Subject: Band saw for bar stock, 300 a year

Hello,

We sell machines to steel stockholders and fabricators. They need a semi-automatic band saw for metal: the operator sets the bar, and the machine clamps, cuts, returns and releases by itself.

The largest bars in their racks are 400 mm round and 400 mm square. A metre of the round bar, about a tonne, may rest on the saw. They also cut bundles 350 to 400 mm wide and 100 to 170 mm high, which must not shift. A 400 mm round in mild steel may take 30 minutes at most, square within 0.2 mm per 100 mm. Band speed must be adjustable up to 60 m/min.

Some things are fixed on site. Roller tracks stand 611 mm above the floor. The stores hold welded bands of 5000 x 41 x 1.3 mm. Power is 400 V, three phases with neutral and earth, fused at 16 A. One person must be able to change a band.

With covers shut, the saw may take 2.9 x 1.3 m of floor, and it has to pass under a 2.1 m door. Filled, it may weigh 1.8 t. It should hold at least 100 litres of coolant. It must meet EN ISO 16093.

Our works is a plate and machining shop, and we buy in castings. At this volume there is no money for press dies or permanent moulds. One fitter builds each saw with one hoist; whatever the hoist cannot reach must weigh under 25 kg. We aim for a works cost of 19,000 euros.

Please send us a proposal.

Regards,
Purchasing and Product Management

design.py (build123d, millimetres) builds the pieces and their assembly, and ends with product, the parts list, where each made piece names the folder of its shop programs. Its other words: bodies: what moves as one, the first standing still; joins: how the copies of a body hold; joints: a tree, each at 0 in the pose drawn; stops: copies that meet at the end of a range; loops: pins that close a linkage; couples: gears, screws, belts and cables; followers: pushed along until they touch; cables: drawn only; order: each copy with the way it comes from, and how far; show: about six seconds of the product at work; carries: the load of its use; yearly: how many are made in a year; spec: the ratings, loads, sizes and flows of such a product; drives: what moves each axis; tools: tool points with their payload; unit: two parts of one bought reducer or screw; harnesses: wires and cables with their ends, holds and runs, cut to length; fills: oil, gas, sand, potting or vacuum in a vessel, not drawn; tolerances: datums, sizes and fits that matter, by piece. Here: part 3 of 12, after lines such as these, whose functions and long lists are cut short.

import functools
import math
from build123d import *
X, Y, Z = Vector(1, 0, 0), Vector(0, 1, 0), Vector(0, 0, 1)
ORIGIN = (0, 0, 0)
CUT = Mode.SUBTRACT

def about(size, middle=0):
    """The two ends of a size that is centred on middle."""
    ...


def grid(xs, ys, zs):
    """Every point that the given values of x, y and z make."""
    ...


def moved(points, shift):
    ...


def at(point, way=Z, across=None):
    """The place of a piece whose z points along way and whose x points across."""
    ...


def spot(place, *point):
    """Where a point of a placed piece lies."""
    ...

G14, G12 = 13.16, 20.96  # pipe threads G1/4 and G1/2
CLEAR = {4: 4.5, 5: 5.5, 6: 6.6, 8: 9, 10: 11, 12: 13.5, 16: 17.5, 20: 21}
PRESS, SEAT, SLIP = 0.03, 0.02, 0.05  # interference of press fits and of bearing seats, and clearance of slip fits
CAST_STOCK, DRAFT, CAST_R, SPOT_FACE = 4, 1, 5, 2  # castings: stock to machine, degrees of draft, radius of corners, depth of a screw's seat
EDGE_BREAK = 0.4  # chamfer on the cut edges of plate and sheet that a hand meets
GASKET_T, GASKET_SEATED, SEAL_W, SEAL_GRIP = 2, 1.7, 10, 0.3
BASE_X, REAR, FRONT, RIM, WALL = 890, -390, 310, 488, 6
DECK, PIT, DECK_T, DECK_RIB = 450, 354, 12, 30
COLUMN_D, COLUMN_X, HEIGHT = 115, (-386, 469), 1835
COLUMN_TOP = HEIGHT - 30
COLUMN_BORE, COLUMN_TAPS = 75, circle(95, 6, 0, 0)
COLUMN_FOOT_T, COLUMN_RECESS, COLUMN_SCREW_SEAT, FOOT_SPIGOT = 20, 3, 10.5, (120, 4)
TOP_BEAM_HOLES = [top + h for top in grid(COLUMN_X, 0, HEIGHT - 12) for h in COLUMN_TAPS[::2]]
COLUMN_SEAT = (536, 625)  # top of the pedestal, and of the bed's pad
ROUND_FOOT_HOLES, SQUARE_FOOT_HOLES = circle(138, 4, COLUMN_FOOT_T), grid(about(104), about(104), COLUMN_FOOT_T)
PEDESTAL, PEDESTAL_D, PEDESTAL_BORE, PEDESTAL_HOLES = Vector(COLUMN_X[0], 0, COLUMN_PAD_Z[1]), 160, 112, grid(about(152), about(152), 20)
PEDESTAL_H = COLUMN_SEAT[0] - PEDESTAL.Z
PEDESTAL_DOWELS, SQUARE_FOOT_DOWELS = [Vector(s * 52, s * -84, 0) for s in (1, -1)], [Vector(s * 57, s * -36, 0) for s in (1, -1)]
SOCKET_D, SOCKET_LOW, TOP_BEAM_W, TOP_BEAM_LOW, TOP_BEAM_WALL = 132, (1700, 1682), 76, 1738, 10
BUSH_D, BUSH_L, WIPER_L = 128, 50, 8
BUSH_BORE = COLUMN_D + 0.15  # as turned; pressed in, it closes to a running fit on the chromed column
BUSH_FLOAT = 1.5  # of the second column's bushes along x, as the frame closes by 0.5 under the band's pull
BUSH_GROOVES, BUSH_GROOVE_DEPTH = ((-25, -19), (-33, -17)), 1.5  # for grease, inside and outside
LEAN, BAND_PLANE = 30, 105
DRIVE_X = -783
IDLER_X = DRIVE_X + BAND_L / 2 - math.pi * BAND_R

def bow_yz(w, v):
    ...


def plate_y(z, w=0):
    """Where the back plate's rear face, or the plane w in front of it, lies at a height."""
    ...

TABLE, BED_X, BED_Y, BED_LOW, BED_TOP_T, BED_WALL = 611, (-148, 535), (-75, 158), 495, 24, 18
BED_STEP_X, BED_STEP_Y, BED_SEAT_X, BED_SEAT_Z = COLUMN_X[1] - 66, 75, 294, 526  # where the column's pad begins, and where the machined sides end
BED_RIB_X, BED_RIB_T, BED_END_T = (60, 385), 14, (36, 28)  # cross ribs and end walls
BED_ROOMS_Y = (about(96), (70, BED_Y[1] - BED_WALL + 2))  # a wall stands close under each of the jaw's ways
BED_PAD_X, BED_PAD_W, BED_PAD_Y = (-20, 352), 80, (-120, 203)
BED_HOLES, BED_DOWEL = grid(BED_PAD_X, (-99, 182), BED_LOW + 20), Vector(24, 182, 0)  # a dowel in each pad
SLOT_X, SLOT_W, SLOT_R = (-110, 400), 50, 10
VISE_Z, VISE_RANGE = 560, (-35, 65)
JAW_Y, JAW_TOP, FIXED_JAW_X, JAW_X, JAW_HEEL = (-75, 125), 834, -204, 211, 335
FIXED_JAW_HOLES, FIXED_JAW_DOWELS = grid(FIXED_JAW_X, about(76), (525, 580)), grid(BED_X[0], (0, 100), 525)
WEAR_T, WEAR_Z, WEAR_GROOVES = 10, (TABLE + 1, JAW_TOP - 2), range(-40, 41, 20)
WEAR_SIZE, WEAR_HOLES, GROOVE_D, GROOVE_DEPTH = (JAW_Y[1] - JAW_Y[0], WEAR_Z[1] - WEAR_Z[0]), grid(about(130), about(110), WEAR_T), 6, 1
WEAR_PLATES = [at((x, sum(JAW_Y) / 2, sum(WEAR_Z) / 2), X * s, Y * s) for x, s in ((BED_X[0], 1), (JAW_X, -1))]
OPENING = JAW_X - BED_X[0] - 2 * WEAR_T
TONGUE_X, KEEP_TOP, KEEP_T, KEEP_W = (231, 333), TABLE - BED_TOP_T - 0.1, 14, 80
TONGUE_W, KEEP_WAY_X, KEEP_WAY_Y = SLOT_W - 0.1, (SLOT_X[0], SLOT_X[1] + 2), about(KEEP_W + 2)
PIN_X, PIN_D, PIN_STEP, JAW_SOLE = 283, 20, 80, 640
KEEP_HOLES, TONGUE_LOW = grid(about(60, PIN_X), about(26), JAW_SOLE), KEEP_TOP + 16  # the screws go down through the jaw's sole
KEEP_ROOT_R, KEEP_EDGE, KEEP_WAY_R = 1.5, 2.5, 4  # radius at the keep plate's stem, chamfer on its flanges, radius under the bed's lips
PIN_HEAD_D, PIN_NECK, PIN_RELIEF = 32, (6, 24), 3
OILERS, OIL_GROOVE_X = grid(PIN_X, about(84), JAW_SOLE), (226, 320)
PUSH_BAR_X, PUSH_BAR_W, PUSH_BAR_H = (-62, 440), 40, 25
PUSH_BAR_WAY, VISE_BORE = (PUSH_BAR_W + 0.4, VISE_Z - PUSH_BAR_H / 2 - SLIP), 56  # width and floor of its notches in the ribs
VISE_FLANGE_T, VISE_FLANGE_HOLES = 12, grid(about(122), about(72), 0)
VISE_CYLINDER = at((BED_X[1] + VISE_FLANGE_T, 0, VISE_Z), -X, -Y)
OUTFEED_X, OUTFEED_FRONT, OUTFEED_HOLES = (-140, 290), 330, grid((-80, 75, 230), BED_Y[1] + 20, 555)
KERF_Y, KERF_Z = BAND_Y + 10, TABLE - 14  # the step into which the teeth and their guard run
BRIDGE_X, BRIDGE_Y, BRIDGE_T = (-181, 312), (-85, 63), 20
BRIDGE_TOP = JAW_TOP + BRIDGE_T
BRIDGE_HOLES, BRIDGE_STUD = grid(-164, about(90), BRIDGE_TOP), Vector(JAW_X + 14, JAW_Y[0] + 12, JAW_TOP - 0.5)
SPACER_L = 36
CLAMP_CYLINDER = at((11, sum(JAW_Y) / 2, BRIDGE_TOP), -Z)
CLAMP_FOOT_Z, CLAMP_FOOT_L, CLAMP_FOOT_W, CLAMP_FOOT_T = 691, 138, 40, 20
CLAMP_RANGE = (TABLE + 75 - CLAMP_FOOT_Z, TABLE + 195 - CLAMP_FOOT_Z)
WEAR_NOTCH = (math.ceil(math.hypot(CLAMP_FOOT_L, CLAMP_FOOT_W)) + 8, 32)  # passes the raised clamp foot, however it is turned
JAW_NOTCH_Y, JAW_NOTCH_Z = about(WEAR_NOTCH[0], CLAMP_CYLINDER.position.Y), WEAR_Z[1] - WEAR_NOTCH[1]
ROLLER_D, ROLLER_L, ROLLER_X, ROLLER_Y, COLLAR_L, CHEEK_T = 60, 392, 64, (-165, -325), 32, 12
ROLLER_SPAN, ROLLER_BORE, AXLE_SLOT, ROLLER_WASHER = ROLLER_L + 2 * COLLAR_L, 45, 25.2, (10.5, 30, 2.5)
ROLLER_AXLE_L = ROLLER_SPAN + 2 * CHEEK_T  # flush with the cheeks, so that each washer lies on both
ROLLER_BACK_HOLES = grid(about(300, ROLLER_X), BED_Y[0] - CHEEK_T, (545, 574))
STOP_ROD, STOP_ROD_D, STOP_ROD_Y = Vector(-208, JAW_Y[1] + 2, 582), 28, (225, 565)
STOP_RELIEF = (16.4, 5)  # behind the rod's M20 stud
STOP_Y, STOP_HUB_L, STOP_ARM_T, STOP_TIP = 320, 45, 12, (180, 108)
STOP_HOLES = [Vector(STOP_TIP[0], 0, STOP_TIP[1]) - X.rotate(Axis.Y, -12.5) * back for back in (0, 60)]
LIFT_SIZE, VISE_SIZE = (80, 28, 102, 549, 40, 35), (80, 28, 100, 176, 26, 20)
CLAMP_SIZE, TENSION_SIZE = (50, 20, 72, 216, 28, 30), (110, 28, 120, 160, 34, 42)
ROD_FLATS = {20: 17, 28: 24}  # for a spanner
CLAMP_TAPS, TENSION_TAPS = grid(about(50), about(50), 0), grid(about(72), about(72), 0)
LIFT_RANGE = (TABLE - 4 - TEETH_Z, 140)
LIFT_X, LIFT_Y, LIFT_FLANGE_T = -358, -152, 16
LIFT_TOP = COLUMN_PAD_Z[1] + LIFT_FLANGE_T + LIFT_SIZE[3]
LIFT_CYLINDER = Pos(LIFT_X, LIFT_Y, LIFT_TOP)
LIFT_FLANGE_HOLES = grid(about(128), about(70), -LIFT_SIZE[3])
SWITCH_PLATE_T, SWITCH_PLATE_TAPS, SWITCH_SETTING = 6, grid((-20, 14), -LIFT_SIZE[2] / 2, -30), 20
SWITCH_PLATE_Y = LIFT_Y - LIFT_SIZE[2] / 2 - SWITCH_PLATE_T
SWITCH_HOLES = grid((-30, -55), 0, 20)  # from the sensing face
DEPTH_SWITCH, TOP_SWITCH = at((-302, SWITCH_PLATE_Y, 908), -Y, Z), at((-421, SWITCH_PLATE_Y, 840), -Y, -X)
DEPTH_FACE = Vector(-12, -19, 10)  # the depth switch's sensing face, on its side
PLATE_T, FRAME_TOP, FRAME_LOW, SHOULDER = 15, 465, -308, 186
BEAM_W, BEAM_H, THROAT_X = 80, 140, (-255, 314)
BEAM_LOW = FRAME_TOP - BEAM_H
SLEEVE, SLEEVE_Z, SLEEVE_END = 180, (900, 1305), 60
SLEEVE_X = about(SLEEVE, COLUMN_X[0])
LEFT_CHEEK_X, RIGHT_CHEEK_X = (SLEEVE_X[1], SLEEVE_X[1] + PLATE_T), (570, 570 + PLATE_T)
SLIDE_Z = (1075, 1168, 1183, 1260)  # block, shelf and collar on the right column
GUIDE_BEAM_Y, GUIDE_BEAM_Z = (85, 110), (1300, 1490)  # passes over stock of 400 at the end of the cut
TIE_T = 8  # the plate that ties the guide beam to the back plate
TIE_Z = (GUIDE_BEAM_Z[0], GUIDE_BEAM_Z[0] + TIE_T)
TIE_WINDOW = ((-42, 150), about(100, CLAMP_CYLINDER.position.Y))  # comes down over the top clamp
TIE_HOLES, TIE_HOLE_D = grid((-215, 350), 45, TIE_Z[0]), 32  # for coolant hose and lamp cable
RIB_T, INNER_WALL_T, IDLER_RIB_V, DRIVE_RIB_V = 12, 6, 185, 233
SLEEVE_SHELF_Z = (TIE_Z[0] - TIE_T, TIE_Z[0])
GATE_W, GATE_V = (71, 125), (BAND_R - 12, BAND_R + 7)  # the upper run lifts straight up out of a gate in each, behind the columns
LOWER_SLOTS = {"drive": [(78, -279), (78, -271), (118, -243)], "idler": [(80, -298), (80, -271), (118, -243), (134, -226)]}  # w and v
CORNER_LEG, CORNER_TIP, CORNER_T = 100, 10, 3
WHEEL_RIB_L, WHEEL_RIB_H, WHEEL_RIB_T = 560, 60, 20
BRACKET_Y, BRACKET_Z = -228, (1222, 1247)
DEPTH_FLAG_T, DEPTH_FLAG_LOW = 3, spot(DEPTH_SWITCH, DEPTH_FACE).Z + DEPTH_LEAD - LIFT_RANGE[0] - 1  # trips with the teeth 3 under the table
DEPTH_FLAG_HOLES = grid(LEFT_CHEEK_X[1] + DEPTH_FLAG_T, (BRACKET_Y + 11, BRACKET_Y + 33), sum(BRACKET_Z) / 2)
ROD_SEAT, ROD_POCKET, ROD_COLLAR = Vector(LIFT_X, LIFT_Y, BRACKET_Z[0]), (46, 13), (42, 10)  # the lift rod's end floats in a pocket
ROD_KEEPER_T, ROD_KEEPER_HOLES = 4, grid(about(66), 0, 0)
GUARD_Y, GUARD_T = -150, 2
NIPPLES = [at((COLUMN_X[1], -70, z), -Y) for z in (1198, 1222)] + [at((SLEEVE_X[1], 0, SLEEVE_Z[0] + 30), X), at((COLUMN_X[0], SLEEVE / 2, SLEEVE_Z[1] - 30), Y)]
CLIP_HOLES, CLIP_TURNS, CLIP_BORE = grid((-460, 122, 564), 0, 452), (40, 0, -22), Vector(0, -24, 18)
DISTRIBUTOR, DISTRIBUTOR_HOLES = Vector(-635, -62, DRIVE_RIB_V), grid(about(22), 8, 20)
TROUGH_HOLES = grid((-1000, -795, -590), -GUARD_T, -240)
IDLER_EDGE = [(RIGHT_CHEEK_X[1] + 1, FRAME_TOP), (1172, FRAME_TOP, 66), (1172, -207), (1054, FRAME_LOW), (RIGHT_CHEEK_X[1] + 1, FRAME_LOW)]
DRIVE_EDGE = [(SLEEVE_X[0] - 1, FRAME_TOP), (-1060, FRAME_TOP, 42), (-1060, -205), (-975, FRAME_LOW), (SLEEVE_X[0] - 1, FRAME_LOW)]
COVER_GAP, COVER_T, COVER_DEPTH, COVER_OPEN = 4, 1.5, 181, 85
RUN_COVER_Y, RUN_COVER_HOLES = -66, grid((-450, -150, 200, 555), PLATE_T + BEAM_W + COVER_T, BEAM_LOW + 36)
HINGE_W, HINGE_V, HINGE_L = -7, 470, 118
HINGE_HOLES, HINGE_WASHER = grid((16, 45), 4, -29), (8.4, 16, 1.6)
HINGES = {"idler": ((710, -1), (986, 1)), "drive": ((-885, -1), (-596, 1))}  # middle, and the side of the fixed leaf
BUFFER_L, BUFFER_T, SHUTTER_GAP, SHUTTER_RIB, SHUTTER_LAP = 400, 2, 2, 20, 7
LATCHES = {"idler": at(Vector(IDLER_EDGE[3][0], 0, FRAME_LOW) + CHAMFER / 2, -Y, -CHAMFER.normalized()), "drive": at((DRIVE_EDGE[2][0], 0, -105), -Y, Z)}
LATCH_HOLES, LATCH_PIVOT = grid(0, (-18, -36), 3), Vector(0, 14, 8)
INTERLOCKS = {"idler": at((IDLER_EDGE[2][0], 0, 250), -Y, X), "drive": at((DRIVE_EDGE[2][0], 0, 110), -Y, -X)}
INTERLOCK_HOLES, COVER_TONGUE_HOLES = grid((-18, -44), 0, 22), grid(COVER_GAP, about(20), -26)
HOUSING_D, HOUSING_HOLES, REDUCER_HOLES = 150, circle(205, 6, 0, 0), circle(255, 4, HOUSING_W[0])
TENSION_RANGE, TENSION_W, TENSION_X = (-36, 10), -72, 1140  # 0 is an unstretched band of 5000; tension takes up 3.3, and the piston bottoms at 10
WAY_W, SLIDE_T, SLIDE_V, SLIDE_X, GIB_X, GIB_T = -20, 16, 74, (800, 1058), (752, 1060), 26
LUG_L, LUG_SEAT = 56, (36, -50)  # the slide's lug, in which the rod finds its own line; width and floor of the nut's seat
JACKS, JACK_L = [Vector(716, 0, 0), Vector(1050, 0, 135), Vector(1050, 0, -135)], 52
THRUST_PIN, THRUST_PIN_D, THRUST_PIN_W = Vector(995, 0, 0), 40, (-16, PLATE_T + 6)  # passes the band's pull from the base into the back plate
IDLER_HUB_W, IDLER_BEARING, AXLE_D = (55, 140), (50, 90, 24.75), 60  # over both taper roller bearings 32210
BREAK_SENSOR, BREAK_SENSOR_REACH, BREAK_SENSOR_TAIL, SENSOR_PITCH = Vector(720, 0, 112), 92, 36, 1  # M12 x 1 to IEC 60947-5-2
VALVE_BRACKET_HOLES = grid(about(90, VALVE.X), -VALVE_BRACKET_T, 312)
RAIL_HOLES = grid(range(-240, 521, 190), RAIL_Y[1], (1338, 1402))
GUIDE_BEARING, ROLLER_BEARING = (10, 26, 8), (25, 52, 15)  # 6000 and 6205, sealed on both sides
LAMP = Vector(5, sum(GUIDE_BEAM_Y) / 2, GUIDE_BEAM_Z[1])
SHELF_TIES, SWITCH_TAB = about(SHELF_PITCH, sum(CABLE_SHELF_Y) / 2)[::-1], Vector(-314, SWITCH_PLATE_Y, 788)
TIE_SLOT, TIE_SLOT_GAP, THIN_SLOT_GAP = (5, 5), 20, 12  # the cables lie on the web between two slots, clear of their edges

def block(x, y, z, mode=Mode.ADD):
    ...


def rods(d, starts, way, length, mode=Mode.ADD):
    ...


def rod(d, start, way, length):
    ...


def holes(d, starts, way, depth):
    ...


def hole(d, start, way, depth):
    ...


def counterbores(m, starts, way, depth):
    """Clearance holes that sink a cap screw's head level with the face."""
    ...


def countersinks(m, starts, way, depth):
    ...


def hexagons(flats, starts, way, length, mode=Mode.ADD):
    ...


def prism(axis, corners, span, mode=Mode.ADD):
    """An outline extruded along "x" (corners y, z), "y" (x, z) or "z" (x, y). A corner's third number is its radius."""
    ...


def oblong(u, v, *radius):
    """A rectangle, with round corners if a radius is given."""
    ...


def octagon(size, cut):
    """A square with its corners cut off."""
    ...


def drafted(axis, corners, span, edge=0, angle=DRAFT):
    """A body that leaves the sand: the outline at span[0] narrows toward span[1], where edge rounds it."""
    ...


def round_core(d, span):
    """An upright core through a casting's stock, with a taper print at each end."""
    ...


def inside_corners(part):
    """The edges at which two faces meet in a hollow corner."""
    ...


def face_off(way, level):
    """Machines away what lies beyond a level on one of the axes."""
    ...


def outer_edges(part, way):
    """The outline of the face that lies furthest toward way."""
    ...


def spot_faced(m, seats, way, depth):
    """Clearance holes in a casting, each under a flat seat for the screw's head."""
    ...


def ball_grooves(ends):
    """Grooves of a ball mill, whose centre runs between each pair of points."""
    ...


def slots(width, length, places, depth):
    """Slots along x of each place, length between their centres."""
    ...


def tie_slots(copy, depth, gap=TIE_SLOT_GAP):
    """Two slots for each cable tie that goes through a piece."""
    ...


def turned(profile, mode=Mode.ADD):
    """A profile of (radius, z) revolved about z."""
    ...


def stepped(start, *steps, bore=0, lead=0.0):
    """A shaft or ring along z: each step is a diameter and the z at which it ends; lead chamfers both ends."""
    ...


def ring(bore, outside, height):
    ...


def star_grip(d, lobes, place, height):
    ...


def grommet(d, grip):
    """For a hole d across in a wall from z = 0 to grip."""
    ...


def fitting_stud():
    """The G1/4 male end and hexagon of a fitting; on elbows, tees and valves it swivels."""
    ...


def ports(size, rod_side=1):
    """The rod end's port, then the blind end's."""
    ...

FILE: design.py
def cylinder_case(size, nuts_ahead=False, rod_side=1):
    bore, rod_d, cap, length, head, _ = size
    ties = grid(about(cap - 24), about(cap - 24), -length)
    prism("z", octagon(cap, 4), (-head, 0))
    rod(bore + 10, ORIGIN, -Z, length)
    prism("z", octagon(cap, 4), (-length, head - length))
    rods(7 if bore < 63 else 10, ties, Z, length)
    hexagons(13 if bore < 63 else 16, moved(ties, Z * (length if nuts_ahead else -9)), Z, 9)
    hole(bore, (0, 0, -head), -Z, length - 2 * head)
    hole(rod_d + SLIP, ORIGIN, -Z, head)
    for port, way, inward in zip(ports(size, rod_side), (X * -rod_side, -X), (-Z, Z)):
        corner = port + way * ((cap - bore) / 2 + 6)
        hole(G14, port, way, 12)
        hole(5, port, way, (corner - port).length)
        hole(6, corner - inward * 4, inward, head)


def piston_rod(size, to_extend, shoulder, m, thread_l):
    """to_extend: the stroke that is left outward."""
    bore, rod_d, _, _, head, piston = size
    face = -head - to_extend - 2
    stepped(face - piston, (bore - 0.1, face), (rod_d, shoulder), (m, shoulder + thread_l), lead=1)
    for side in (1, -1):
        block((side * ROD_FLATS[rod_d] / 2, side * rod_d), about(rod_d), (shoulder - 8, shoulder), CUT)


LIFT_PORTS = ports(LIFT_SIZE, rod_side=-1)
LIFT_ROD = (BRACKET_Z[0] + 1 - LIFT_TOP, 20, ROD_POCKET[1] - 1)  # shoulder, thread and its length
VISE_ROD = (VISE_CYLINDER.position.X - PUSH_BAR_X[1], 16, 24)
CLAMP_ROD = (BRIDGE_TOP - CLAMP_FOOT_Z - CLAMP_FOOT_T, 16, 16)
TENSION_ROD = (TENSION_X - SLIDE_X[1], 20, LUG_L + 26)


def make_lift_cylinder():
    length = LIFT_SIZE[3]
    with BuildPart() as p:
        cylinder_case(LIFT_SIZE, nuts_ahead=True, rod_side=-1)
        block(about(154), about(LIFT_SIZE[2]), (-length - LIFT_FLANGE_T, -length))
        holes(CLEAR[12], LIFT_FLANGE_HOLES, -Z, LIFT_FLANGE_T)
        holes(8, SWITCH_PLATE_TAPS, Y, 14)
    return p.part


def make_lift_rod():
    with BuildPart() as p:
        piston_rod(LIFT_SIZE, LIFT_RANGE[1] + 4, *LIFT_ROD)
    return p.part


def make_vise_cylinder():
    with BuildPart() as p:
        cylinder_case(VISE_SIZE)
        block(about(144), about(VISE_SIZE[2]), (0, VISE_FLANGE_T))
        hole(VISE_SIZE[1] + SLIP, ORIGIN, Z, VISE_FLANGE_T)
        holes(CLEAR[10], VISE_FLANGE_HOLES, Z, VISE_FLANGE_T)
    return p.part


def make_vise_rod():
    with BuildPart() as p:
        piston_rod(VISE_SIZE, -VISE_RANGE[0], *VISE_ROD)
    return p.part


def make_clamp_cylinder():
    with BuildPart() as p:
        cylinder_case(CLAMP_SIZE)
        holes(8, CLAMP_TAPS, -Z, 16)
    return p.part


def make_clamp_rod():
    with BuildPart() as p:
        piston_rod(CLAMP_SIZE, -CLAMP_RANGE[0], *CLAMP_ROD)
    return p.part


def make_tension_cylinder():
    with BuildPart() as p:
        cylinder_case(TENSION_SIZE)
        stepped(-TENSION_SIZE[3] - 26, (18, -TENSION_SIZE[3]), lead=2)
        holes(12, TENSION_TAPS, -Z, 22)
    return p.part


def make_tension_rod():
    with BuildPart() as p:
        piston_rod(TENSION_SIZE, 2 - TENSION_RANGE[0], *TENSION_ROD)
    return p.part


# ---------------------------------------------------------------- columns


def pedestal_core():
    return round_core(PEDESTAL_BORE, (0, PEDESTAL_H))


def pedestal_casting():
    flange, top = PEDESTAL_HOLES[0].Z + SPOT_FACE, PEDESTAL_H + CAST_STOCK
    with BuildPart() as p:
        add(drafted("z", oblong(about(190), about(190), 18), (-CAST_STOCK, flange), 3))
        turned([(0, 0), (PEDESTAL_D / 2 + top * math.tan(math.radians(DRAFT)), 0), (PEDESTAL_D / 2, top), (0, top)])
        fillet(inside_corners(p.part), 7)
        add(pedestal_core(), mode=CUT)
    return p.part


def make_pedestal():
    with BuildPart() as p:
        add(pedestal_casting())
        face_off(-Z, 0)
        face_off(Z, PEDESTAL_H)
        hole(FOOT_SPIGOT[0], Z * PEDESTAL_H, -Z, FOOT_SPIGOT[1] + 1)
        spot_faced(12, PEDESTAL_HOLES, -Z, 20)
        holes(8, PEDESTAL_DOWELS, Z, 30)
        holes(10, moved(ROUND_FOOT_HOLES, Z * (PEDESTAL_H - COLUMN_FOOT_T)), -Z, 26)
    return p.part


def column_profile(seat):
    """Radius and height from foot to top, where a taper leads the bushes and wipers on."""
    r, top = (COLUMN_D - SLIP) / 2, COLUMN_TOP - seat - COLUMN_FOOT_T
    return [(r - 0.5, -COLUMN_RECESS), (r, 0.5 - COLUMN_RECESS), (r, top - 5), (r - 1.5, top)]


def column(seat):
    """The tapped holes in its top also take eye bolts."""
    profile = column_profile(seat)
    top = profile[-1][1]
    with BuildPart() as p:
        turned([(COLUMN_BORE / 2, -COLUMN_RECESS), *profile, (COLUMN_BORE / 2, top)])
        holes(10, moved(COLUMN_TAPS, -Z * COLUMN_RECESS), Z, 30)
        holes(10, moved(COLUMN_TAPS[::2], Z * top), -Z, 30)
    return p.part


def make_main_column():
    return column(COLUMN_SEAT[0])


def make_second_column():
    return column(COLUMN_SEAT[1])


def column_seat(screws):
    seats = moved(COLUMN_TAPS, Z * COLUMN_SCREW_SEAT)
    hole(COLUMN_D, (0, 0, COLUMN_FOOT_T), -Z, COLUMN_RECESS)
    holes(CLEAR[10], seats, Z, COLUMN_FOOT_T)
    holes(17, seats, -Z, COLUMN_FOOT_T)
    holes(CLEAR[10], screws, -Z, COLUMN_FOOT_T)


def make_round_column_foot():
    with BuildPart() as p:
        stepped(-FOOT_SPIGOT[1], (FOOT_SPIGOT[0] - SLIP, 0), (PEDESTAL_D, COLUMN_FOOT_T), lead=1)
        column_seat(ROUND_FOOT_HOLES)
        holes(17, ROUND_FOOT_HOLES, -Z, 10)
    return p.part


def make_square_column_foot():
    with BuildPart() as p:
        prism("z", oblong(about(130), about(130), 6), (0, COLUMN_FOOT_T))
        column_seat(SQUARE_FOOT_HOLES)
        holes(6, SQUARE_FOOT_DOWELS, Z, COLUMN_FOOT_T)
    return p.part


def top_beam_cores():
    """The hollow of the beam, open below, and the two sockets, each with its print."""
    room = oblong((COLUMN_X[0] + 85, COLUMN_X[1] - 85), (TOP_BEAM_LOW - 90, HEIGHT - TOP_BEAM_WALL), 12)
    with BuildPart() as p:
        for side in (1, -1):
            add(drafted("y", room, (0, side * (TOP_BEAM_W / 2 - TOP_BEAM_WALL)), CAST_R))
        for x, low in zip(COLUMN_X, SOCKET_LOW):
            rod(COLUMN_D - 2 * CAST_STOCK, (x, 0, low - 110), Z, COLUMN_TOP - CAST_STOCK - low + 110)
            with Locations((x, 0, low - 110)):
                Sphere(COLUMN_D / 2 - CAST_STOCK)
        fillet(p.edges().filter_by_position(Axis.Z, *about(0.1, COLUMN_TOP - CAST_STOCK)), CAST_R)
    return p.solids()


def top_beam_casting():
    """Parted through both sockets' axes."""
    r, slope = SOCKET_D / 2, math.tan(math.radians(DRAFT))

    def between(low, x):
        """Trims to the draft that top and underside have, from the parting to both sides."""
        for z, side in ((HEIGHT, 1), (low, -1)):
            prism("x", [(-2 * r, z - side * 2 * r * slope), (0, z), (2 * r, z - side * 2 * r * slope), (0, z + side * 50)], x, CUT)

    with BuildPart() as beam:
        with BuildSketch(Plane.XY.offset(TOP_BEAM_LOW - 1)) as plan:
            with Locations((sum(COLUMN_X) / 2, 0)):
                Rectangle(COLUMN_X[1] - COLUMN_X[0], TOP_BEAM_W)
            with Locations(*grid(COLUMN_X, 0, 0)):
                Circle(r)
            fillet([v for v in plan.vertices() if abs(v.Y) > 1], 10)
        extrude(amount=HEIGHT - TOP_BEAM_LOW + 2)
        between(TOP_BEAM_LOW, about(2 * BASE_X))
        fillet([e for e in beam.edges() if abs(e.center().Y) > 1 and e.bounding_box().size.Z < 5], 4)
    with BuildPart() as p:
        for x, low in zip(COLUMN_X, SOCKET_LOW):
            rod(SOCKET_D, (x, 0, low - 10), Z, COLUMN_TOP - low)
            between(low - CAST_STOCK - 1, about(2 * SOCKET_D, x))
        add(beam.part)
        add(top_beam_cores(), mode=CUT)
    return p.part

def make_top_beam():
    """It is lifted by a sling round its middle."""
    with BuildPart() as p:
        add(top_beam_casting())
        for x, low in zip(COLUMN_X, SOCKET_LOW):
            hole(2 * SOCKET_D, (x, 0, low), -Z, 10)
        holes(COLUMN_D, grid(COLUMN_X, 0, COLUMN_TOP), -Z, 150)
        holes(CLEAR[10], TOP_BEAM_HOLES, -Z, 30)
        holes(18, TOP_BEAM_HOLES, Z, 30)
    return p.part


def make_column_bush():
    with BuildPart() as p:
        stepped(-BUSH_L, (BUSH_D + 2 * PRESS, 0), bore=BUSH_BORE, lead=1)
        for r, span in zip((COLUMN_D / 2, BUSH_D / 2), BUSH_GROOVES):
            turned(oblong(about(2 * BUSH_GROOVE_DEPTH, r), span), CUT)
        hole(4, (0, -BUSH_D, sum(BUSH_GROOVES[0]) / 2), Y, 2 * BUSH_D)
    return p.part


def make_slide_bush():
    """Bears on the second column in front and behind only, so that the two columns cannot bind."""
    with BuildPart() as p:
        add(make_column_bush())
        slots(BUSH_BORE, BUSH_FLOAT, [at(ORIGIN, -Z)], BUSH_L)
    return p.part


def make_column_wiper():
    with BuildPart() as p:
        stepped(0, (BUSH_D + SEAL_GRIP, WIPER_L), bore=COLUMN_D)
    return p.part


def make_switch_plate():
    """Its slots raise the end of the cut by up to 20; at their end it still lies under the bottomed lift bracket."""
    span = (SWITCH_PLATE_Y, SWITCH_PLATE_Y + SWITCH_PLATE_T)
    with BuildPart() as p:
        prism("y", oblong((-412, -290), (812, 912), 4), span)
        prism("y", oblong(about(32, SWITCH_TAB.X), (SWITCH_TAB.Z - 12, 820), 4), span)  # takes the pull of the switches' loop
        tie_slots("Switch plate-1", SWITCH_PLATE_T, THIN_SLOT_GAP)
        slots(CLEAR[8], SWITCH_SETTING, [at(spot(LIFT_CYLINDER, h - Z * SWITCH_SETTING / 2), -Y, Z) for h in SWITCH_PLATE_TAPS], SWITCH_PLATE_T)
        holes(4, [spot(s, h.X, h.Y, 0) for s in (DEPTH_SWITCH, TOP_SWITCH) for h in SWITCH_HOLES], Y, SWITCH_PLATE_T)
    return p.part


def make_limit_switch():
    """Inductive; it senses toward +x."""
    with BuildPart() as p:
        prism("z", oblong((-64, 0), about(26), 3), (0, 20))
        rod(10, (-64, 0, 10), -X, 10)
        holes(CLEAR[4], SWITCH_HOLES, -Z, 20)
    return p.part


def make_depth_switch():
    """Inductive; it senses to one side, so that the frame can run past it."""
    with BuildPart() as p:
        add(make_limit_switch())
        rod(16, DEPTH_FACE, Y, 8)
    return p.part


# ---------------------------------------------------------------- vise


def bed_core():
    """Two rows of three rooms, open below, and the keep plate's windows in the cross ribs."""
    sole, ceiling = BED_LOW - CAST_STOCK, TABLE - BED_TOP_T - CAST_STOCK
    ends = [BED_X[0] + BED_END_T[0], *(x for rib in BED_RIB_X for x in about(BED_RIB_T - 2, rib)), BED_X[1] - BED_END_T[1]]
    with BuildPart() as p:
        for x in zip(ends[::2], ends[1::2]):
            for y in BED_ROOMS_Y:
                add(drafted("z", oblong(x, y, 12), (sole, ceiling), 8))
            add(drafted("z", oblong(x, (BED_ROOMS_Y[0][0], BED_ROOMS_Y[1][1]), 12), (sole, BED_LOW - 60), angle=5))
        prism("x", oblong(about(KEEP_W + 10), (VISE_Z - 7, ceiling), 8), (BED_RIB_X[0] - 30, BED_RIB_X[1] + 30))
    return p.part


def bed_casting():
    (left, right), sole, top = about(BED_X[1] - BED_X[0] + 2 * CAST_STOCK + 4, sum(BED_X) / 2), BED_LOW - CAST_STOCK, TABLE + CAST_STOCK
    rear, front = ([(left, y + s * 6, 8), (BED_SEAT_X, y + s * 6, 8), (BED_SEAT_X + 8, y - s * 1.5, 8), (right, y - s * 1.5, 8)] for y, s in zip(BED_Y, (-1, 1)))
    with BuildPart() as p:
        add(drafted("z", rear + front[::-1], (sole, COLUMN_SEAT[1] + CAST_STOCK)))
        prism("y", [(left, top), (BED_STEP_X - 8, top, CAST_R), (BED_STEP_X, top + 36), (left, top + 36)], BED_PAD_Y, CUT)
        prism("x", [(BED_PAD_Y[1], top), (BED_STEP_Y + 8, top, CAST_R), (BED_STEP_Y, top + 36), (BED_PAD_Y[1], top + 36)], (left, right), CUT)
        for x in BED_PAD_X:
            add(drafted("z", oblong(about(BED_PAD_W, x), BED_PAD_Y, 8), (sole, BED_HOLES[0].Z + SPOT_FACE), 3))
        fillet(inside_corners(p.part), 4)
        add(bed_core(), mode=CUT)
    return p.part


def keep_way():
    """The section that a T-slot cutter with round corners leaves under the bed's lips."""
    under, side = TABLE - BED_TOP_T, KEEP_WAY_Y[1]
    half = [(side, KEEP_TOP - KEEP_T), (side, under, KEEP_WAY_R), (SLOT_W / 2 + KEEP_ROOT_R, under), (SLOT_W / 2, under + KEEP_ROOT_R)]
    return half + [(-y, *rest) for y, *rest in half[::-1]]


def make_bed():
    """It is lifted by slings through the slot."""
    with BuildPart() as p:
        add(bed_casting())
        for way, level in ((-Z, BED_LOW), (Z, COLUMN_SEAT[1]), (-X, BED_X[0]), (X, BED_X[1])):
            face_off(way, level)
        block((BED_X[0], BED_STEP_X), BED_PAD_Y, (TABLE, COLUMN_SEAT[1]), CUT)
        block(BED_X, (BED_STEP_Y, BED_PAD_Y[1]), (TABLE, COLUMN_SEAT[1]), CUT)
        for y in zip(BED_Y, BED_PAD_Y):
            block(BED_X, y, (BED_SEAT_Z, COLUMN_SEAT[1]), CUT)
        prism("z", oblong(SLOT_X, about(SLOT_W), SLOT_R), (VISE_Z, TABLE), CUT)
        table = p.edges().filter_by(Axis.X).filter_by_position(Axis.Z, *about(1, TABLE))
        chamfer([e for e in table if e.center().X < BED_STEP_X], EDGE_BREAK)
        prism("x", keep_way(), KEEP_WAY_X, CUT)
        for x in BED_RIB_X:
            block(about(2 * BED_RIB_T, x), about(PUSH_BAR_WAY[0]), (PUSH_BAR_WAY[1], VISE_Z), CUT)
        hole(VISE_BORE, (BED_X[1], 0, VISE_Z), -X, 40)
        spot_faced(12, BED_HOLES, -Z, 20)
        holes(10, moved(grid(BED_PAD_X, 0, BED_LOW), BED_DOWEL), Z, 25)
        holes(10, [spot(VISE_CYLINDER, h + Z * VISE_FLANGE_T) for h in VISE_FLANGE_HOLES], -X, 24)
        holes(10, moved(SQUARE_FOOT_HOLES, (COLUMN_X[1], 0, COLUMN_SEAT[1] - COLUMN_FOOT_T)), -Z, 21)
        holes(6, moved(SQUARE_FOOT_DOWELS, (COLUMN_X[1], 0, COLUMN_SEAT[1])), -Z, 14)
        holes(16, moved(FIXED_JAW_HOLES, X * (BED_X[0] - FIXED_JAW_X)), X, BED_END_T[0] + 13)
        holes(8, FIXED_JAW_DOWELS, X, 17)
        holes(12, OUTFEED_HOLES, -Y, 26 + BED_WALL)
        holes(10, ROLLER_BACK_HOLES, Y, BED_ROOMS_Y[0][0] - ROLLER_BACK_HOLES[0].Y + 6)
    return p.part


def fixed_jaw_casting():
    face, middle = BED_X[0] + CAST_STOCK, sum(JAW_Y) / 2
    with BuildPart() as boss:
        add(drafted("x", oblong((64, STOP_ROD.Y + 6), about(58, STOP_ROD.Z)), (face, STOP_ROD.X - 28)))
        fillet(boss.edges().group_by(Axis.X)[0].filter_by(Axis.Y), 26)
    with BuildPart() as p:
        add(drafted("x", oblong(JAW_Y, (BED_LOW, JAW_TOP + CAST_STOCK + 1)), (face, FIXED_JAW_X)))
        fillet(p.edges().group_by(Axis.X)[0].sort_by(Axis.Z)[-1], 25)
        fillet(p.edges().group_by(Axis.X)[0].sort_by(Axis.Z)[0], 6)
        fillet([e for e in p.edges() if abs(e.center().Y - middle) > 1 and e.center().X < face - 1], 3)
        add(boss.part)
        fillet(inside_corners(p.part), 4)
        for y in ((JAW_Y[0] + 20, middle - 10), (middle + 10, JAW_Y[1] - 20)):
            add(drafted("x", oblong(y, (670, 795), 12), (FIXED_JAW_X, FIXED_JAW_X + 30), 8, 2), mode=CUT)
    return p.part


def make_fixed_jaw():
    with BuildPart() as p:
        add(fixed_jaw_casting())
        for way, level in ((X, BED_X[0]), (Z, JAW_TOP), (Y, STOP_ROD.Y)):
            face_off(way, level)
        counterbores(16, FIXED_JAW_HOLES, X, 60)
        holes(8, FIXED_JAW_DOWELS, -X, 60)
        hole(20, STOP_ROD, -Y, 40)
        holes(8, [spot(WEAR_PLATES[0], h) for h in WEAR_HOLES], -X, WEAR_T + 20)
        holes(10, BRIDGE_HOLES, -Z, BRIDGE_T + 26)
    return p.part


def moving_jaw_casting():
    face, top, stock = JAW_X - CAST_STOCK, BRIDGE_STUD.Z + CAST_STOCK + 1, CAST_STOCK + 2
    with BuildPart() as p:
        add(drafted("x", oblong(JAW_Y, (TABLE - stock, top), 4), (face, JAW_HEEL)))
        prism("y", [(JAW_HEEL, 622), (JAW_X + 38, top), (JAW_HEEL, top)], JAW_Y, CUT)
        add(drafted("x", oblong(about(SLOT_W + 2 * stock), (TONGUE_LOW - stock, TABLE + 8), 4), (face, JAW_HEEL)))
        fillet(inside_corners(p.part), 4)
        add(drafted("x", oblong((JAW_Y[0] + 17, JAW_Y[1] - 17), (JAW_SOLE + 1, top + 40), 12), (JAW_HEEL, JAW_X + 30), 8, 1.5), mode=CUT)
    return p.part


def tongue():
    """The outline that runs in the bed's slot."""
    return oblong(TONGUE_X, about(TONGUE_W), SLOT_R + 2)


def oil_grooves():
    """The ends of the grooves under the moving jaw."""
    return [grid(OIL_GROOVE_X, oiler.Y, TABLE + GROOVE_DEPTH - GROOVE_D / 2) for oiler in OILERS]


def make_moving_jaw():
    sole, top = TABLE + SLIP, BRIDGE_STUD.Z
    with BuildPart() as p:
        add(moving_jaw_casting())
        for way, level in ((-X, JAW_X), (Z, top), (-Z, sole)):
            face_off(way, level)
        prism("z", tongue(), (TONGUE_LOW, sole))
        block((JAW_X, JAW_HEEL), JAW_NOTCH_Y, (JAW_NOTCH_Z, top), CUT)
        hole(PIN_D, (PIN_X, 0, JAW_SOLE), -Z, 60)
        hole(36, (PIN_X, 0, JAW_SOLE), Z, 10)
        spot_faced(12, KEEP_HOLES, -Z, JAW_SOLE - TONGUE_LOW)
        holes(8, [spot(WEAR_PLATES[1], h) for h in WEAR_HOLES], X, WEAR_T + 20)
        hole(10, BRIDGE_STUD, -Z, 26)
        ball_grooves(oil_grooves())
        holes(8, moved(OILERS, Z * 10), -Z, 50)
    return p.part


def make_ball_oiler():
    with BuildPart() as p:
        stepped(-9, (8 + PRESS, 3), lead=0.5)
        hole(4, (0, 0, -9), Z, 10)
    return p.part


def wear_grooves():
    """The ends of the grooves across a wear plate."""
    return [grid(about(WEAR_SIZE[0] + 2 * GROOVE_D), y, WEAR_T - GROOVE_DEPTH + GROOVE_D / 2) for y in WEAR_GROOVES]


def make_wear_plate():
    """Grooved to grip; the notch passes the raised clamp foot."""
    with BuildPart() as p:
        block(*map(about, WEAR_SIZE), (0, WEAR_T))
        prism("z", oblong(about(WEAR_NOTCH[0]), about(2 * WEAR_NOTCH[1], WEAR_SIZE[1] / 2), 5), (0, WEAR_T), CUT)
        countersinks(8, WEAR_HOLES, -Z, WEAR_T)
        ball_grooves(wear_grooves())
    return p.part


def make_keep_plate():
    """A long, solid T-nut."""
    half = [(KEEP_W / 2, KEEP_TOP - KEEP_T), (KEEP_W / 2, KEEP_TOP - KEEP_EDGE), (KEEP_W / 2 - KEEP_EDGE, KEEP_TOP)]
    with BuildPart() as p:
        prism("x", half + [(-y, z) for y, z in half[::-1]], (TONGUE_X[0] - 5, TONGUE_X[1] + 5))
        prism("z", tongue(), (KEEP_TOP, TONGUE_LOW))
        fillet(inside_corners(p.part), KEEP_ROOT_R)
        face_off(-X, TONGUE_X[0])
        face_off(X, TONGUE_X[1])
        hole(PIN_D, (PIN_X, 0, JAW_SOLE), -Z, JAW_SOLE - VISE_Z)
        holes(12, KEEP_HOLES, -Z, JAW_SOLE - VISE_Z)
    return p.part


def make_push_bar():
    with BuildPart() as p:
        block(PUSH_BAR_X, about(PUSH_BAR_W), about(PUSH_BAR_H))
        holes(PIN_D, grid([PIN_X - PIN_STEP * k for k in range(5)], 0, PUSH_BAR_H / 2), -Z, PUSH_BAR_H)
        hole(16, (PUSH_BAR_X[1], 0, 0), -X, 32)
    return p.part


def make_jaw_pin():
    with BuildPart() as p:
        stepped(-92, (PIN_D - 0.1, -PIN_RELIEF), (PIN_D - 1, 0), (PIN_HEAD_D, PIN_NECK[0]), (PIN_HEAD_D / 2, PIN_NECK[1]), (PIN_HEAD_D, 36), lead=2)
    return p.part


def outfeed_casting():
    top, face, under = TABLE + CAST_STOCK, BED_Y[1] - CAST_STOCK - 1.5, TABLE - 26
    back, nose = OUTFEED_HOLES[0].Y + SPOT_FACE + 1, OUTFEED_FRONT - 20
    with BuildPart() as p:
        for x in (OUTFEED_X[0] + 18, OUTFEED_X[1] - 18):
            add(drafted("z", oblong(about(16, x), (back - 16, nose), 6), (top, 540)))
        prism("x", [(back + 8, 540), (nose, 540), (nose, under - 6)], OUTFEED_X, CUT)
        add(drafted("z", oblong(OUTFEED_X, (face, OUTFEED_FRONT)), (top, under)))
        add(drafted("z", oblong(OUTFEED_X, (face, back)), (top, 532)))
        fillet(inside_corners(p.part), 3)
        fillet([e for e in p.edges() if e.center().Y > nose + 10 and abs(e.center().X - sum(OUTFEED_X) / 2) > 1], CAST_R)
        add(drafted("z", oblong((OUTFEED_X[0] + 34, OUTFEED_X[1] - 34), (back + 10, OUTFEED_FRONT - 14), 10), (under, under + 12), 6, 2), mode=CUT)
    return p.part


def make_outfeed_table():
    with BuildPart() as p:
        add(outfeed_casting())
        face_off(Z, TABLE)
        face_off(-Y, BED_Y[1])
        block(OUTFEED_X, (BED_Y[1], KERF_Y), (KERF_Z, TABLE), CUT)
        spot_faced(12, OUTFEED_HOLES, -Y, 20)
    return p.part


def make_clamp_bridge():
    travel = (-OPENING - 1, SLOT_X[1] - TONGUE_X[1] + 1)
    with BuildPart() as p:
        prism("z", oblong(BRIDGE_X, BRIDGE_Y, 3), (JAW_TOP, BRIDGE_TOP))
        chamfer(outer_edges(p.part, Z) + outer_edges(p.part, -Z), EDGE_BREAK)
        slots(16, travel[1] - travel[0], [at(BRIDGE_STUD + X * (sum(travel) / 2))], BRIDGE_T + 1)
        holes(CLEAR[10], BRIDGE_HOLES, -Z, BRIDGE_T)
        hole(24, CLAMP_CYLINDER.position, -Z, BRIDGE_T)
        counterbores(8, [spot(CLAMP_CYLINDER, h + Z * BRIDGE_T) for h in CLAMP_TAPS], Z, BRIDGE_T)
    return p.part


def make_bridge_spacer():
    """Holds the bridge down on the moving jaw, and slides in its slot."""
    with BuildPart() as p:
        stepped(0, (15.5, BRIDGE_T + 1), (26, BRIDGE_T + 7), (15, SPACER_L), bore=10.5, lead=0.5)
    return p.part


def make_clamp_foot():
    with BuildPart() as p:
        block(about(CLAMP_FOOT_L), about(CLAMP_FOOT_W), (0, CLAMP_FOOT_T))
        hole(16, ORIGIN, Z, CLAMP_FOOT_T)
    return p.part


def make_clamp_valve():
    """Shuts the top clamp off when single bars are cut; it hangs along +x."""
    with BuildPart() as p:
        fitting_stud()
        block(about(16), about(16), (8, 28))
        rod(14, (0, 0, 20), X, 110)
        block((16, 74), about(24), (8, 32))
        rod(12, (48, 0, 32), Z, 28)
        star_grip(30, 4, at((48, 0, 60)), 8)
    return p.part


def make_roller_back():
    with BuildPart() as p:
        block(about(ROLLER_SPAN + 2 * CHEEK_T, ROLLER_X), (BED_Y[0] - CHEEK_T, BED_Y[0]), (530, 596))
        holes(CLEAR[10], ROLLER_BACK_HOLES, Y, CHEEK_T)
    return p.part


def make_roller_cheek():
    """The axles lie on the floors of its two slots."""
    root, tip, floor = BED_Y[0] - CHEEK_T, ROLLER_Y[1] - 32, TABLE - (ROLLER_D + ROLLER_BEARING[0] - SLIP) / 2
    with BuildPart() as p:
        prism("x", [(root, 530), (root, 604), (tip, 604, 12), (tip, DECK), (tip + 45, DECK), (tip + 70, 530, 15)], about(CHEEK_T))
        slots(AXLE_SLOT, ROLLER_D, [at(p, X, Z) for p in grid(-CHEEK_T / 2, ROLLER_Y, floor + (AXLE_SLOT + ROLLER_D) / 2)], CHEEK_T)
    return p.part


def make_roller():
    with BuildPart() as p:
        stepped(-ROLLER_L / 2, (ROLLER_D, ROLLER_L / 2), bore=ROLLER_BORE, lead=1.5)
        for side in (1, -1):
            hole(ROLLER_BEARING[1] - SEAT, (0, 0, side * ROLLER_L / 2), Z * -side, ROLLER_BEARING[2])
    return p.part


def make_roller_axle():
    """Each bearing slips over the collar's seat, and is pressed up to a shoulder."""
    d, seat = ROLLER_BEARING[0], ROLLER_L / 2
    shoulder = seat - ROLLER_BEARING[2]
    with BuildPart() as p:
        stepped(-ROLLER_AXLE_L / 2, (d - SLIP, -seat), (d + 0.01, -shoulder), (30, shoulder), (d + 0.01, seat), (d - SLIP, ROLLER_AXLE_L / 2), lead=1)
        for side in (1, -1):
            hole(10, (0, 0, side * ROLLER_AXLE_L / 2), Z * -side, 24)
    return p.part


def make_roller_collar():
    with BuildPart() as p:
        stepped(0, (32, 4), (54, COLLAR_L), bore=ROLLER_BEARING[0] + 0.1, lead=0.5)
    return p.part


def make_roller_washer():
    return ring(*ROLLER_WASHER)


def make_stop_rod():
    with BuildPart() as p:
        stepped(-30, (20, -STOP_RELIEF[1]), (STOP_RELIEF[0], 0), (34, STOP_ROD_Y[0] - STOP_ROD.Y), (STOP_ROD_D - 0.1, STOP_ROD_Y[1] - STOP_ROD.Y), lead=2)
        hole(8, (0, -20, 25), Y, 40)  # for a tommy bar
    return p.part


def make_stop_hub():
    with BuildPart() as p:
        stepped(0, (54, STOP_HUB_L), bore=STOP_ROD_D, lead=1)
        hole(10, (0, 0, STOP_HUB_L / 2), -X, 30)
    return p.part


def make_stop_arm():
    x, z = STOP_TIP
    with BuildPart() as p:
        prism("y", [(-32, -32, 30), (32, -32, 30), (32, 56, 35), (x + 22, z - 14, 16), (x + 14, z + 22, 16), (-32, 80, 80)], (0, STOP_ARM_T))
        chamfer(outer_edges(p.part, Y) + outer_edges(p.part, -Y), EDGE_BREAK)
        hole(STOP_ROD_D + 1, ORIGIN, Y, STOP_ARM_T)
        holes(12, STOP_HOLES, Y, STOP_ARM_T)
    return p.part


def star_screw(m, length, d):
    with BuildPart() as p:
        stepped(-length, (m, 0), (0.45 * d, 16))
        star_grip(d, 5, at((0, 0, 16)), 16)
    return p.part


def make_stop_knob():
    return star_screw(10, 28, 46)


# ---------------------------------------------------------------- saw frame


def make_back_plate():
    right, left = RIGHT_CHEEK_X[0], SLEEVE_X[0]
    throat = [(right, -210), (right, SHOULDER), (THROAT_X[1], SHOULDER), (THROAT_X[1], BEAM_LOW), (THROAT_X[0], BEAM_LOW), (THROAT_X[0], SHOULDER),
        (left, SHOULDER), (left, -215)]
    with BuildPart() as p:
        prism("y", [*IDLER_EDGE[1:4], (672, FRAME_LOW), *throat, (-570, FRAME_LOW), *DRIVE_EDGE[3:0:-1]], (0, PLATE_T))
        chamfer(outer_edges(p.part, -Y), EDGE_BREAK)
        hole(HOUSING_D, (DRIVE_X, 0, 0), Y, PLATE_T)
        holes(CLEAR[12], [(DRIVE_X + h.X, 0, h.Y) for h in HOUSING_HOLES], Y, PLATE_T)
        slots(AXLE_D + 12, TENSION_RANGE[1] - TENSION_RANGE[0], [at((IDLER_X + sum(TENSION_RANGE) / 2, 0, 0), Y)], PLATE_T)
        hole(THRUST_PIN_D, THRUST_PIN, Y, PLATE_T)
        holes(12, [*JACKS, BREAK_SENSOR], Y, PLATE_T)
        hinges = [(x + hand * h.X, 0, HINGE_V + h.Z) for pair in HINGES.values() for x, hand in pair for h in HINGE_HOLES]
        holes(8, hinges, Y, PLATE_T)
        holes(6, CLIP_HOLES + TROUGH_HOLES + VALVE_BRACKET_HOLES, Y, 2 * PLATE_T)
        holes(5, [spot(s, h) for s in LATCHES.values() for h in LATCH_HOLES] + [spot(s, h) for s in INTERLOCKS.values() for h in INTERLOCK_HOLES], Y, 3 * PLATE_T)
    return p.part


def make_frame_beam():
    """The saw frame is lifted by two slings round it."""
    span = (SLEEVE_X[0], RIGHT_CHEEK_X[1])
    with BuildPart() as p:
        prism("x", oblong((PLATE_T, PLATE_T + BEAM_W), (BEAM_LOW, FRAME_TOP), 7), span)
        prism("x", oblong((PLATE_T + 5, PLATE_T + BEAM_W - 5), (BEAM_LOW + 5, FRAME_TOP - 5), 2), span, CUT)
        holes(5, RUN_COVER_HOLES, -Y, 10)
    return p.part


def up_gate(w, to):
    """The point at w = to of the plumb line through w on the gate's sill."""
    return to, GATE_V[0] + (to - w) / math.tan(math.radians(LEAN))


def inner_wall(side):
    """Closes a wheel housing toward the cut. The band's upper run goes in from above, and its lower run from the front."""
    span, slot, past = (0, INNER_WALL_T), LOWER_SLOTS[side], COVER_DEPTH + 10
    with BuildPart() as p:
        block(span, (PLATE_T, COVER_DEPTH - BUFFER_T), (FRAME_LOW, FRAME_TOP))
        prism("x", [*[(w, GATE_V[0], 3) for w in GATE_W], *[up_gate(w, past) for w in GATE_W[::-1]]], span, CUT)
        prism("x", [(past, slot[0][1]), *[(*corner, 4) for corner in slot], (past, slot[-1][1])], span, CUT)
    return p.part


def make_inner_wall():
    return inner_wall("drive")


def make_idler_inner_wall():
    """The long band guard slides through its lower slot."""
    return inner_wall("idler")


def make_corner_plate():
    """Closes the back plate's cut corner, next to where the band meets a wheel."""
    with BuildPart() as p:
        prism("y", [(0, 0), (CORNER_LEG, 0), (CORNER_LEG, CORNER_TIP), (CORNER_TIP, CORNER_LEG), (0, CORNER_LEG)], (0, CORNER_T))
    return p.part


def cheek_top():
    """Passes under the band's upper run, and rises to the guide beam."""
    return [bow_yz(PLATE_T, 238), bow_yz(140, 238), (30, GUIDE_BEAM_Z[1]), (GUIDE_BEAM_Y[0], GUIDE_BEAM_Z[1])]


def make_left_cheek():
    root = bow_yz(PLATE_T, SHOULDER)
    with BuildPart() as p:
        prism("x", [root, *cheek_top(), (GUIDE_BEAM_Y[0], 1050), (-SLEEVE / 2, 1050), (-SLEEVE / 2, root[1])], LEFT_CHEEK_X)
    return p.part


def make_right_cheek():
    root = bow_yz(PLATE_T, -45)
    with BuildPart() as p:
        prism("x", [root, *cheek_top(), (GUIDE_BEAM_Y[0], root[1])], RIGHT_CHEEK_X)
    return p.part


def make_guide_beam():
    with BuildPart() as p:
        block((LEFT_CHEEK_X[0], RIGHT_CHEEK_X[1]), GUIDE_BEAM_Y, GUIDE_BEAM_Z)
        holes(10, RAIL_HOLES, -Y, 50)
        hole(10, LAMP, -Z, 20)
    return p.part


def make_tie_plate():
    """Takes the band's pull across the throat, and is the floor under the band's upper run."""
    left, right, root, front = LEFT_CHEEK_X[1], RIGHT_CHEEK_X[0], plate_y(TIE_Z[0], PLATE_T), GUIDE_BEAM_Y[0]
    notch = [(THROAT_X[0], root), (THROAT_X[0], GUARD_Y), (THROAT_X[1], GUARD_Y), (THROAT_X[1], root)]
    with BuildPart() as p:
        prism("z", [(left, root), *notch, (right, root), (right, front), (left, front)], TIE_Z)
        hole(BUSH_D + 6, (COLUMN_X[1], 0, TIE_Z[0]), Z, TIE_T)
        holes(TIE_HOLE_D, TIE_HOLES, Z, TIE_T)
        prism("z", oblong(*TIE_WINDOW, 25), TIE_Z, CUT)
    return p.part


def make_tie_grommet():
    return grommet(TIE_HOLE_D, TIE_T)


def under_beam(y):
    """The point of the frame beam's underside at y."""
    rear, level = bow_yz(PLATE_T, BEAM_LOW)
    return y, level + (y - rear) * math.tan(math.radians(LEAN))


def make_throat_gusset():
    sole = TIE_Z[1]
    with BuildPart() as p:
        prism("x", [(plate_y(sole, PLATE_T), sole), (GUARD_Y, sole), under_beam(GUARD_Y), bow_yz(PLATE_T, BEAM_LOW)], (0, TIE_T))
    return p.part


def make_sleeve_tube():
    span = (SLEEVE_Z[0] + SLEEVE_END, SLEEVE_Z[1] - SLEEVE_END)
    with BuildPart() as p:
        prism("z", oblong(about(SLEEVE), about(SLEEVE), 12), span)
        prism("z", oblong(about(SLEEVE - 16), about(SLEEVE - 16), 4), span, CUT)
    return p.part

def make_sleeve_end():
    with BuildPart() as p:
        prism("z", oblong(about(SLEEVE), about(SLEEVE), 12), about(SLEEVE_END))
        hole(BUSH_D, (0, 0, -SLEEVE_END / 2), Z, SLEEVE_END)
        hole(10, (0, -SLEEVE / 2, 0), Y, 12)
        hole(5, ORIGIN, -Y, SLEEVE / 2)
    return p.part


def make_sleeve_shelf():
    """Ties the sleeve's top to the back plate, and is the floor under the band's upper run there."""
    with BuildPart() as p:
        block(SLEEVE_X, (plate_y(SLEEVE_SHELF_Z[0], PLATE_T), -SLEEVE / 2), SLEEVE_SHELF_Z)
    return p.part


def make_slide_block():
    left = COLUMN_X[1] - 72
    with BuildPart() as p:
        prism("z", [(left, -40), (left + 38, -78), (RIGHT_CHEEK_X[0], -78), (RIGHT_CHEEK_X[0], 78), (left + 38, 78), (left, 40)], SLIDE_Z[:2])
        hole(BUSH_D, (COLUMN_X[1], 0, SLIDE_Z[0]), Z, 100)
    return p.part


def make_slide_shelf():
    with BuildPart() as p:
        block((COLUMN_X[1] - 84, RIGHT_CHEEK_X[0]), about(168), SLIDE_Z[1:3])
        hole(BUSH_D, (COLUMN_X[1], 0, SLIDE_Z[1]), Z, PLATE_T)
    return p.part


def make_slide_collar():
    nipples = [n.position - Vector(COLUMN_X[1], 0, SLIDE_Z[2]) for n in NIPPLES[:2]]
    with BuildPart() as p:
        stepped(0, (144, SLIDE_Z[3] - SLIDE_Z[2]), bore=BUSH_D)
        holes(16, nipples, -Y, 4)
        holes(10, nipples, Y, 10)
    return p.part


def make_grease_nipple():
    with BuildPart() as p:
        stepped(-5, (10, 0), (5, 9), (7, 13))
        hexagons(12, [ORIGIN], Z, 5)
    return p.part


def make_idler_rib():
    with BuildPart() as p:
        prism("z", [(RIGHT_CHEEK_X[1], 0), (965, 0), (965, -15), (890, -100), (RIGHT_CHEEK_X[1], -100)], (IDLER_RIB_V - RIB_T, IDLER_RIB_V))
        chamfer([e for way in (Z, -Z) for e in outer_edges(p.part, way) if e.center().Y < -1 and e.center().X > RIGHT_CHEEK_X[1] + 1], EDGE_BREAK)
    return p.part


def make_wheel_rib():
    """Takes the moment of the band's pull, behind a wheel."""
    with BuildPart() as p:
        block((0, WHEEL_RIB_L), (0, WHEEL_RIB_H), about(WHEEL_RIB_T))
    return p.part


def make_upright_rib():
    with BuildPart() as p:
        prism("x", [(0, 400), (-15, 400), (-100, 285), (-100, 165), (-30, -45), (0, -45)], RIGHT_CHEEK_X)
        chamfer([e for way in (X, -X) for e in outer_edges(p.part, way) if e.center().Y < -1], EDGE_BREAK)
    return p.part


def make_drive_rib():
    with BuildPart() as p:
        prism("z", [(-490, 0), (-762, 0), (-762, -12), (-712, -85), (-490, -85)], (DRIVE_RIB_V - RIB_T, DRIVE_RIB_V))
        holes(5, moved(DISTRIBUTOR_HOLES, DISTRIBUTOR), -Z, 40)
    return p.part


def make_lift_bracket():
    """Rests on the lift rod's end, which finds its own place, so that only the columns guide the frame."""
    with BuildPart() as p:
        block((-418, LEFT_CHEEK_X[1]), (BRACKET_Y, -SLEEVE / 2), BRACKET_Z)
        hole(ROD_POCKET[0], ROD_SEAT, Z, ROD_POCKET[1])
        holes(6, moved(ROD_KEEPER_HOLES, ROD_SEAT), Z, 14)
        holes(6, DEPTH_FLAG_HOLES, -X, DEPTH_FLAG_T + 14)
    return p.part


def make_depth_flag():
    """Passes 2 from the depth switch's face at the end of the cut, and stays before it until the piston bottoms."""
    with BuildPart() as p:
        prism("x", oblong((BRACKET_Y - 2, BRACKET_Y + 44), (DEPTH_FLAG_LOW, BRACKET_Z[1]), 4), (LEFT_CHEEK_X[1], LEFT_CHEEK_X[1] + DEPTH_FLAG_T))
        holes(CLEAR[6], DEPTH_FLAG_HOLES, -X, DEPTH_FLAG_T)
    return p.part


def make_rod_collar():
    with BuildPart() as p:
        stepped(0, ROD_COLLAR, bore=LIFT_ROD[1], lead=1)
    return p.part
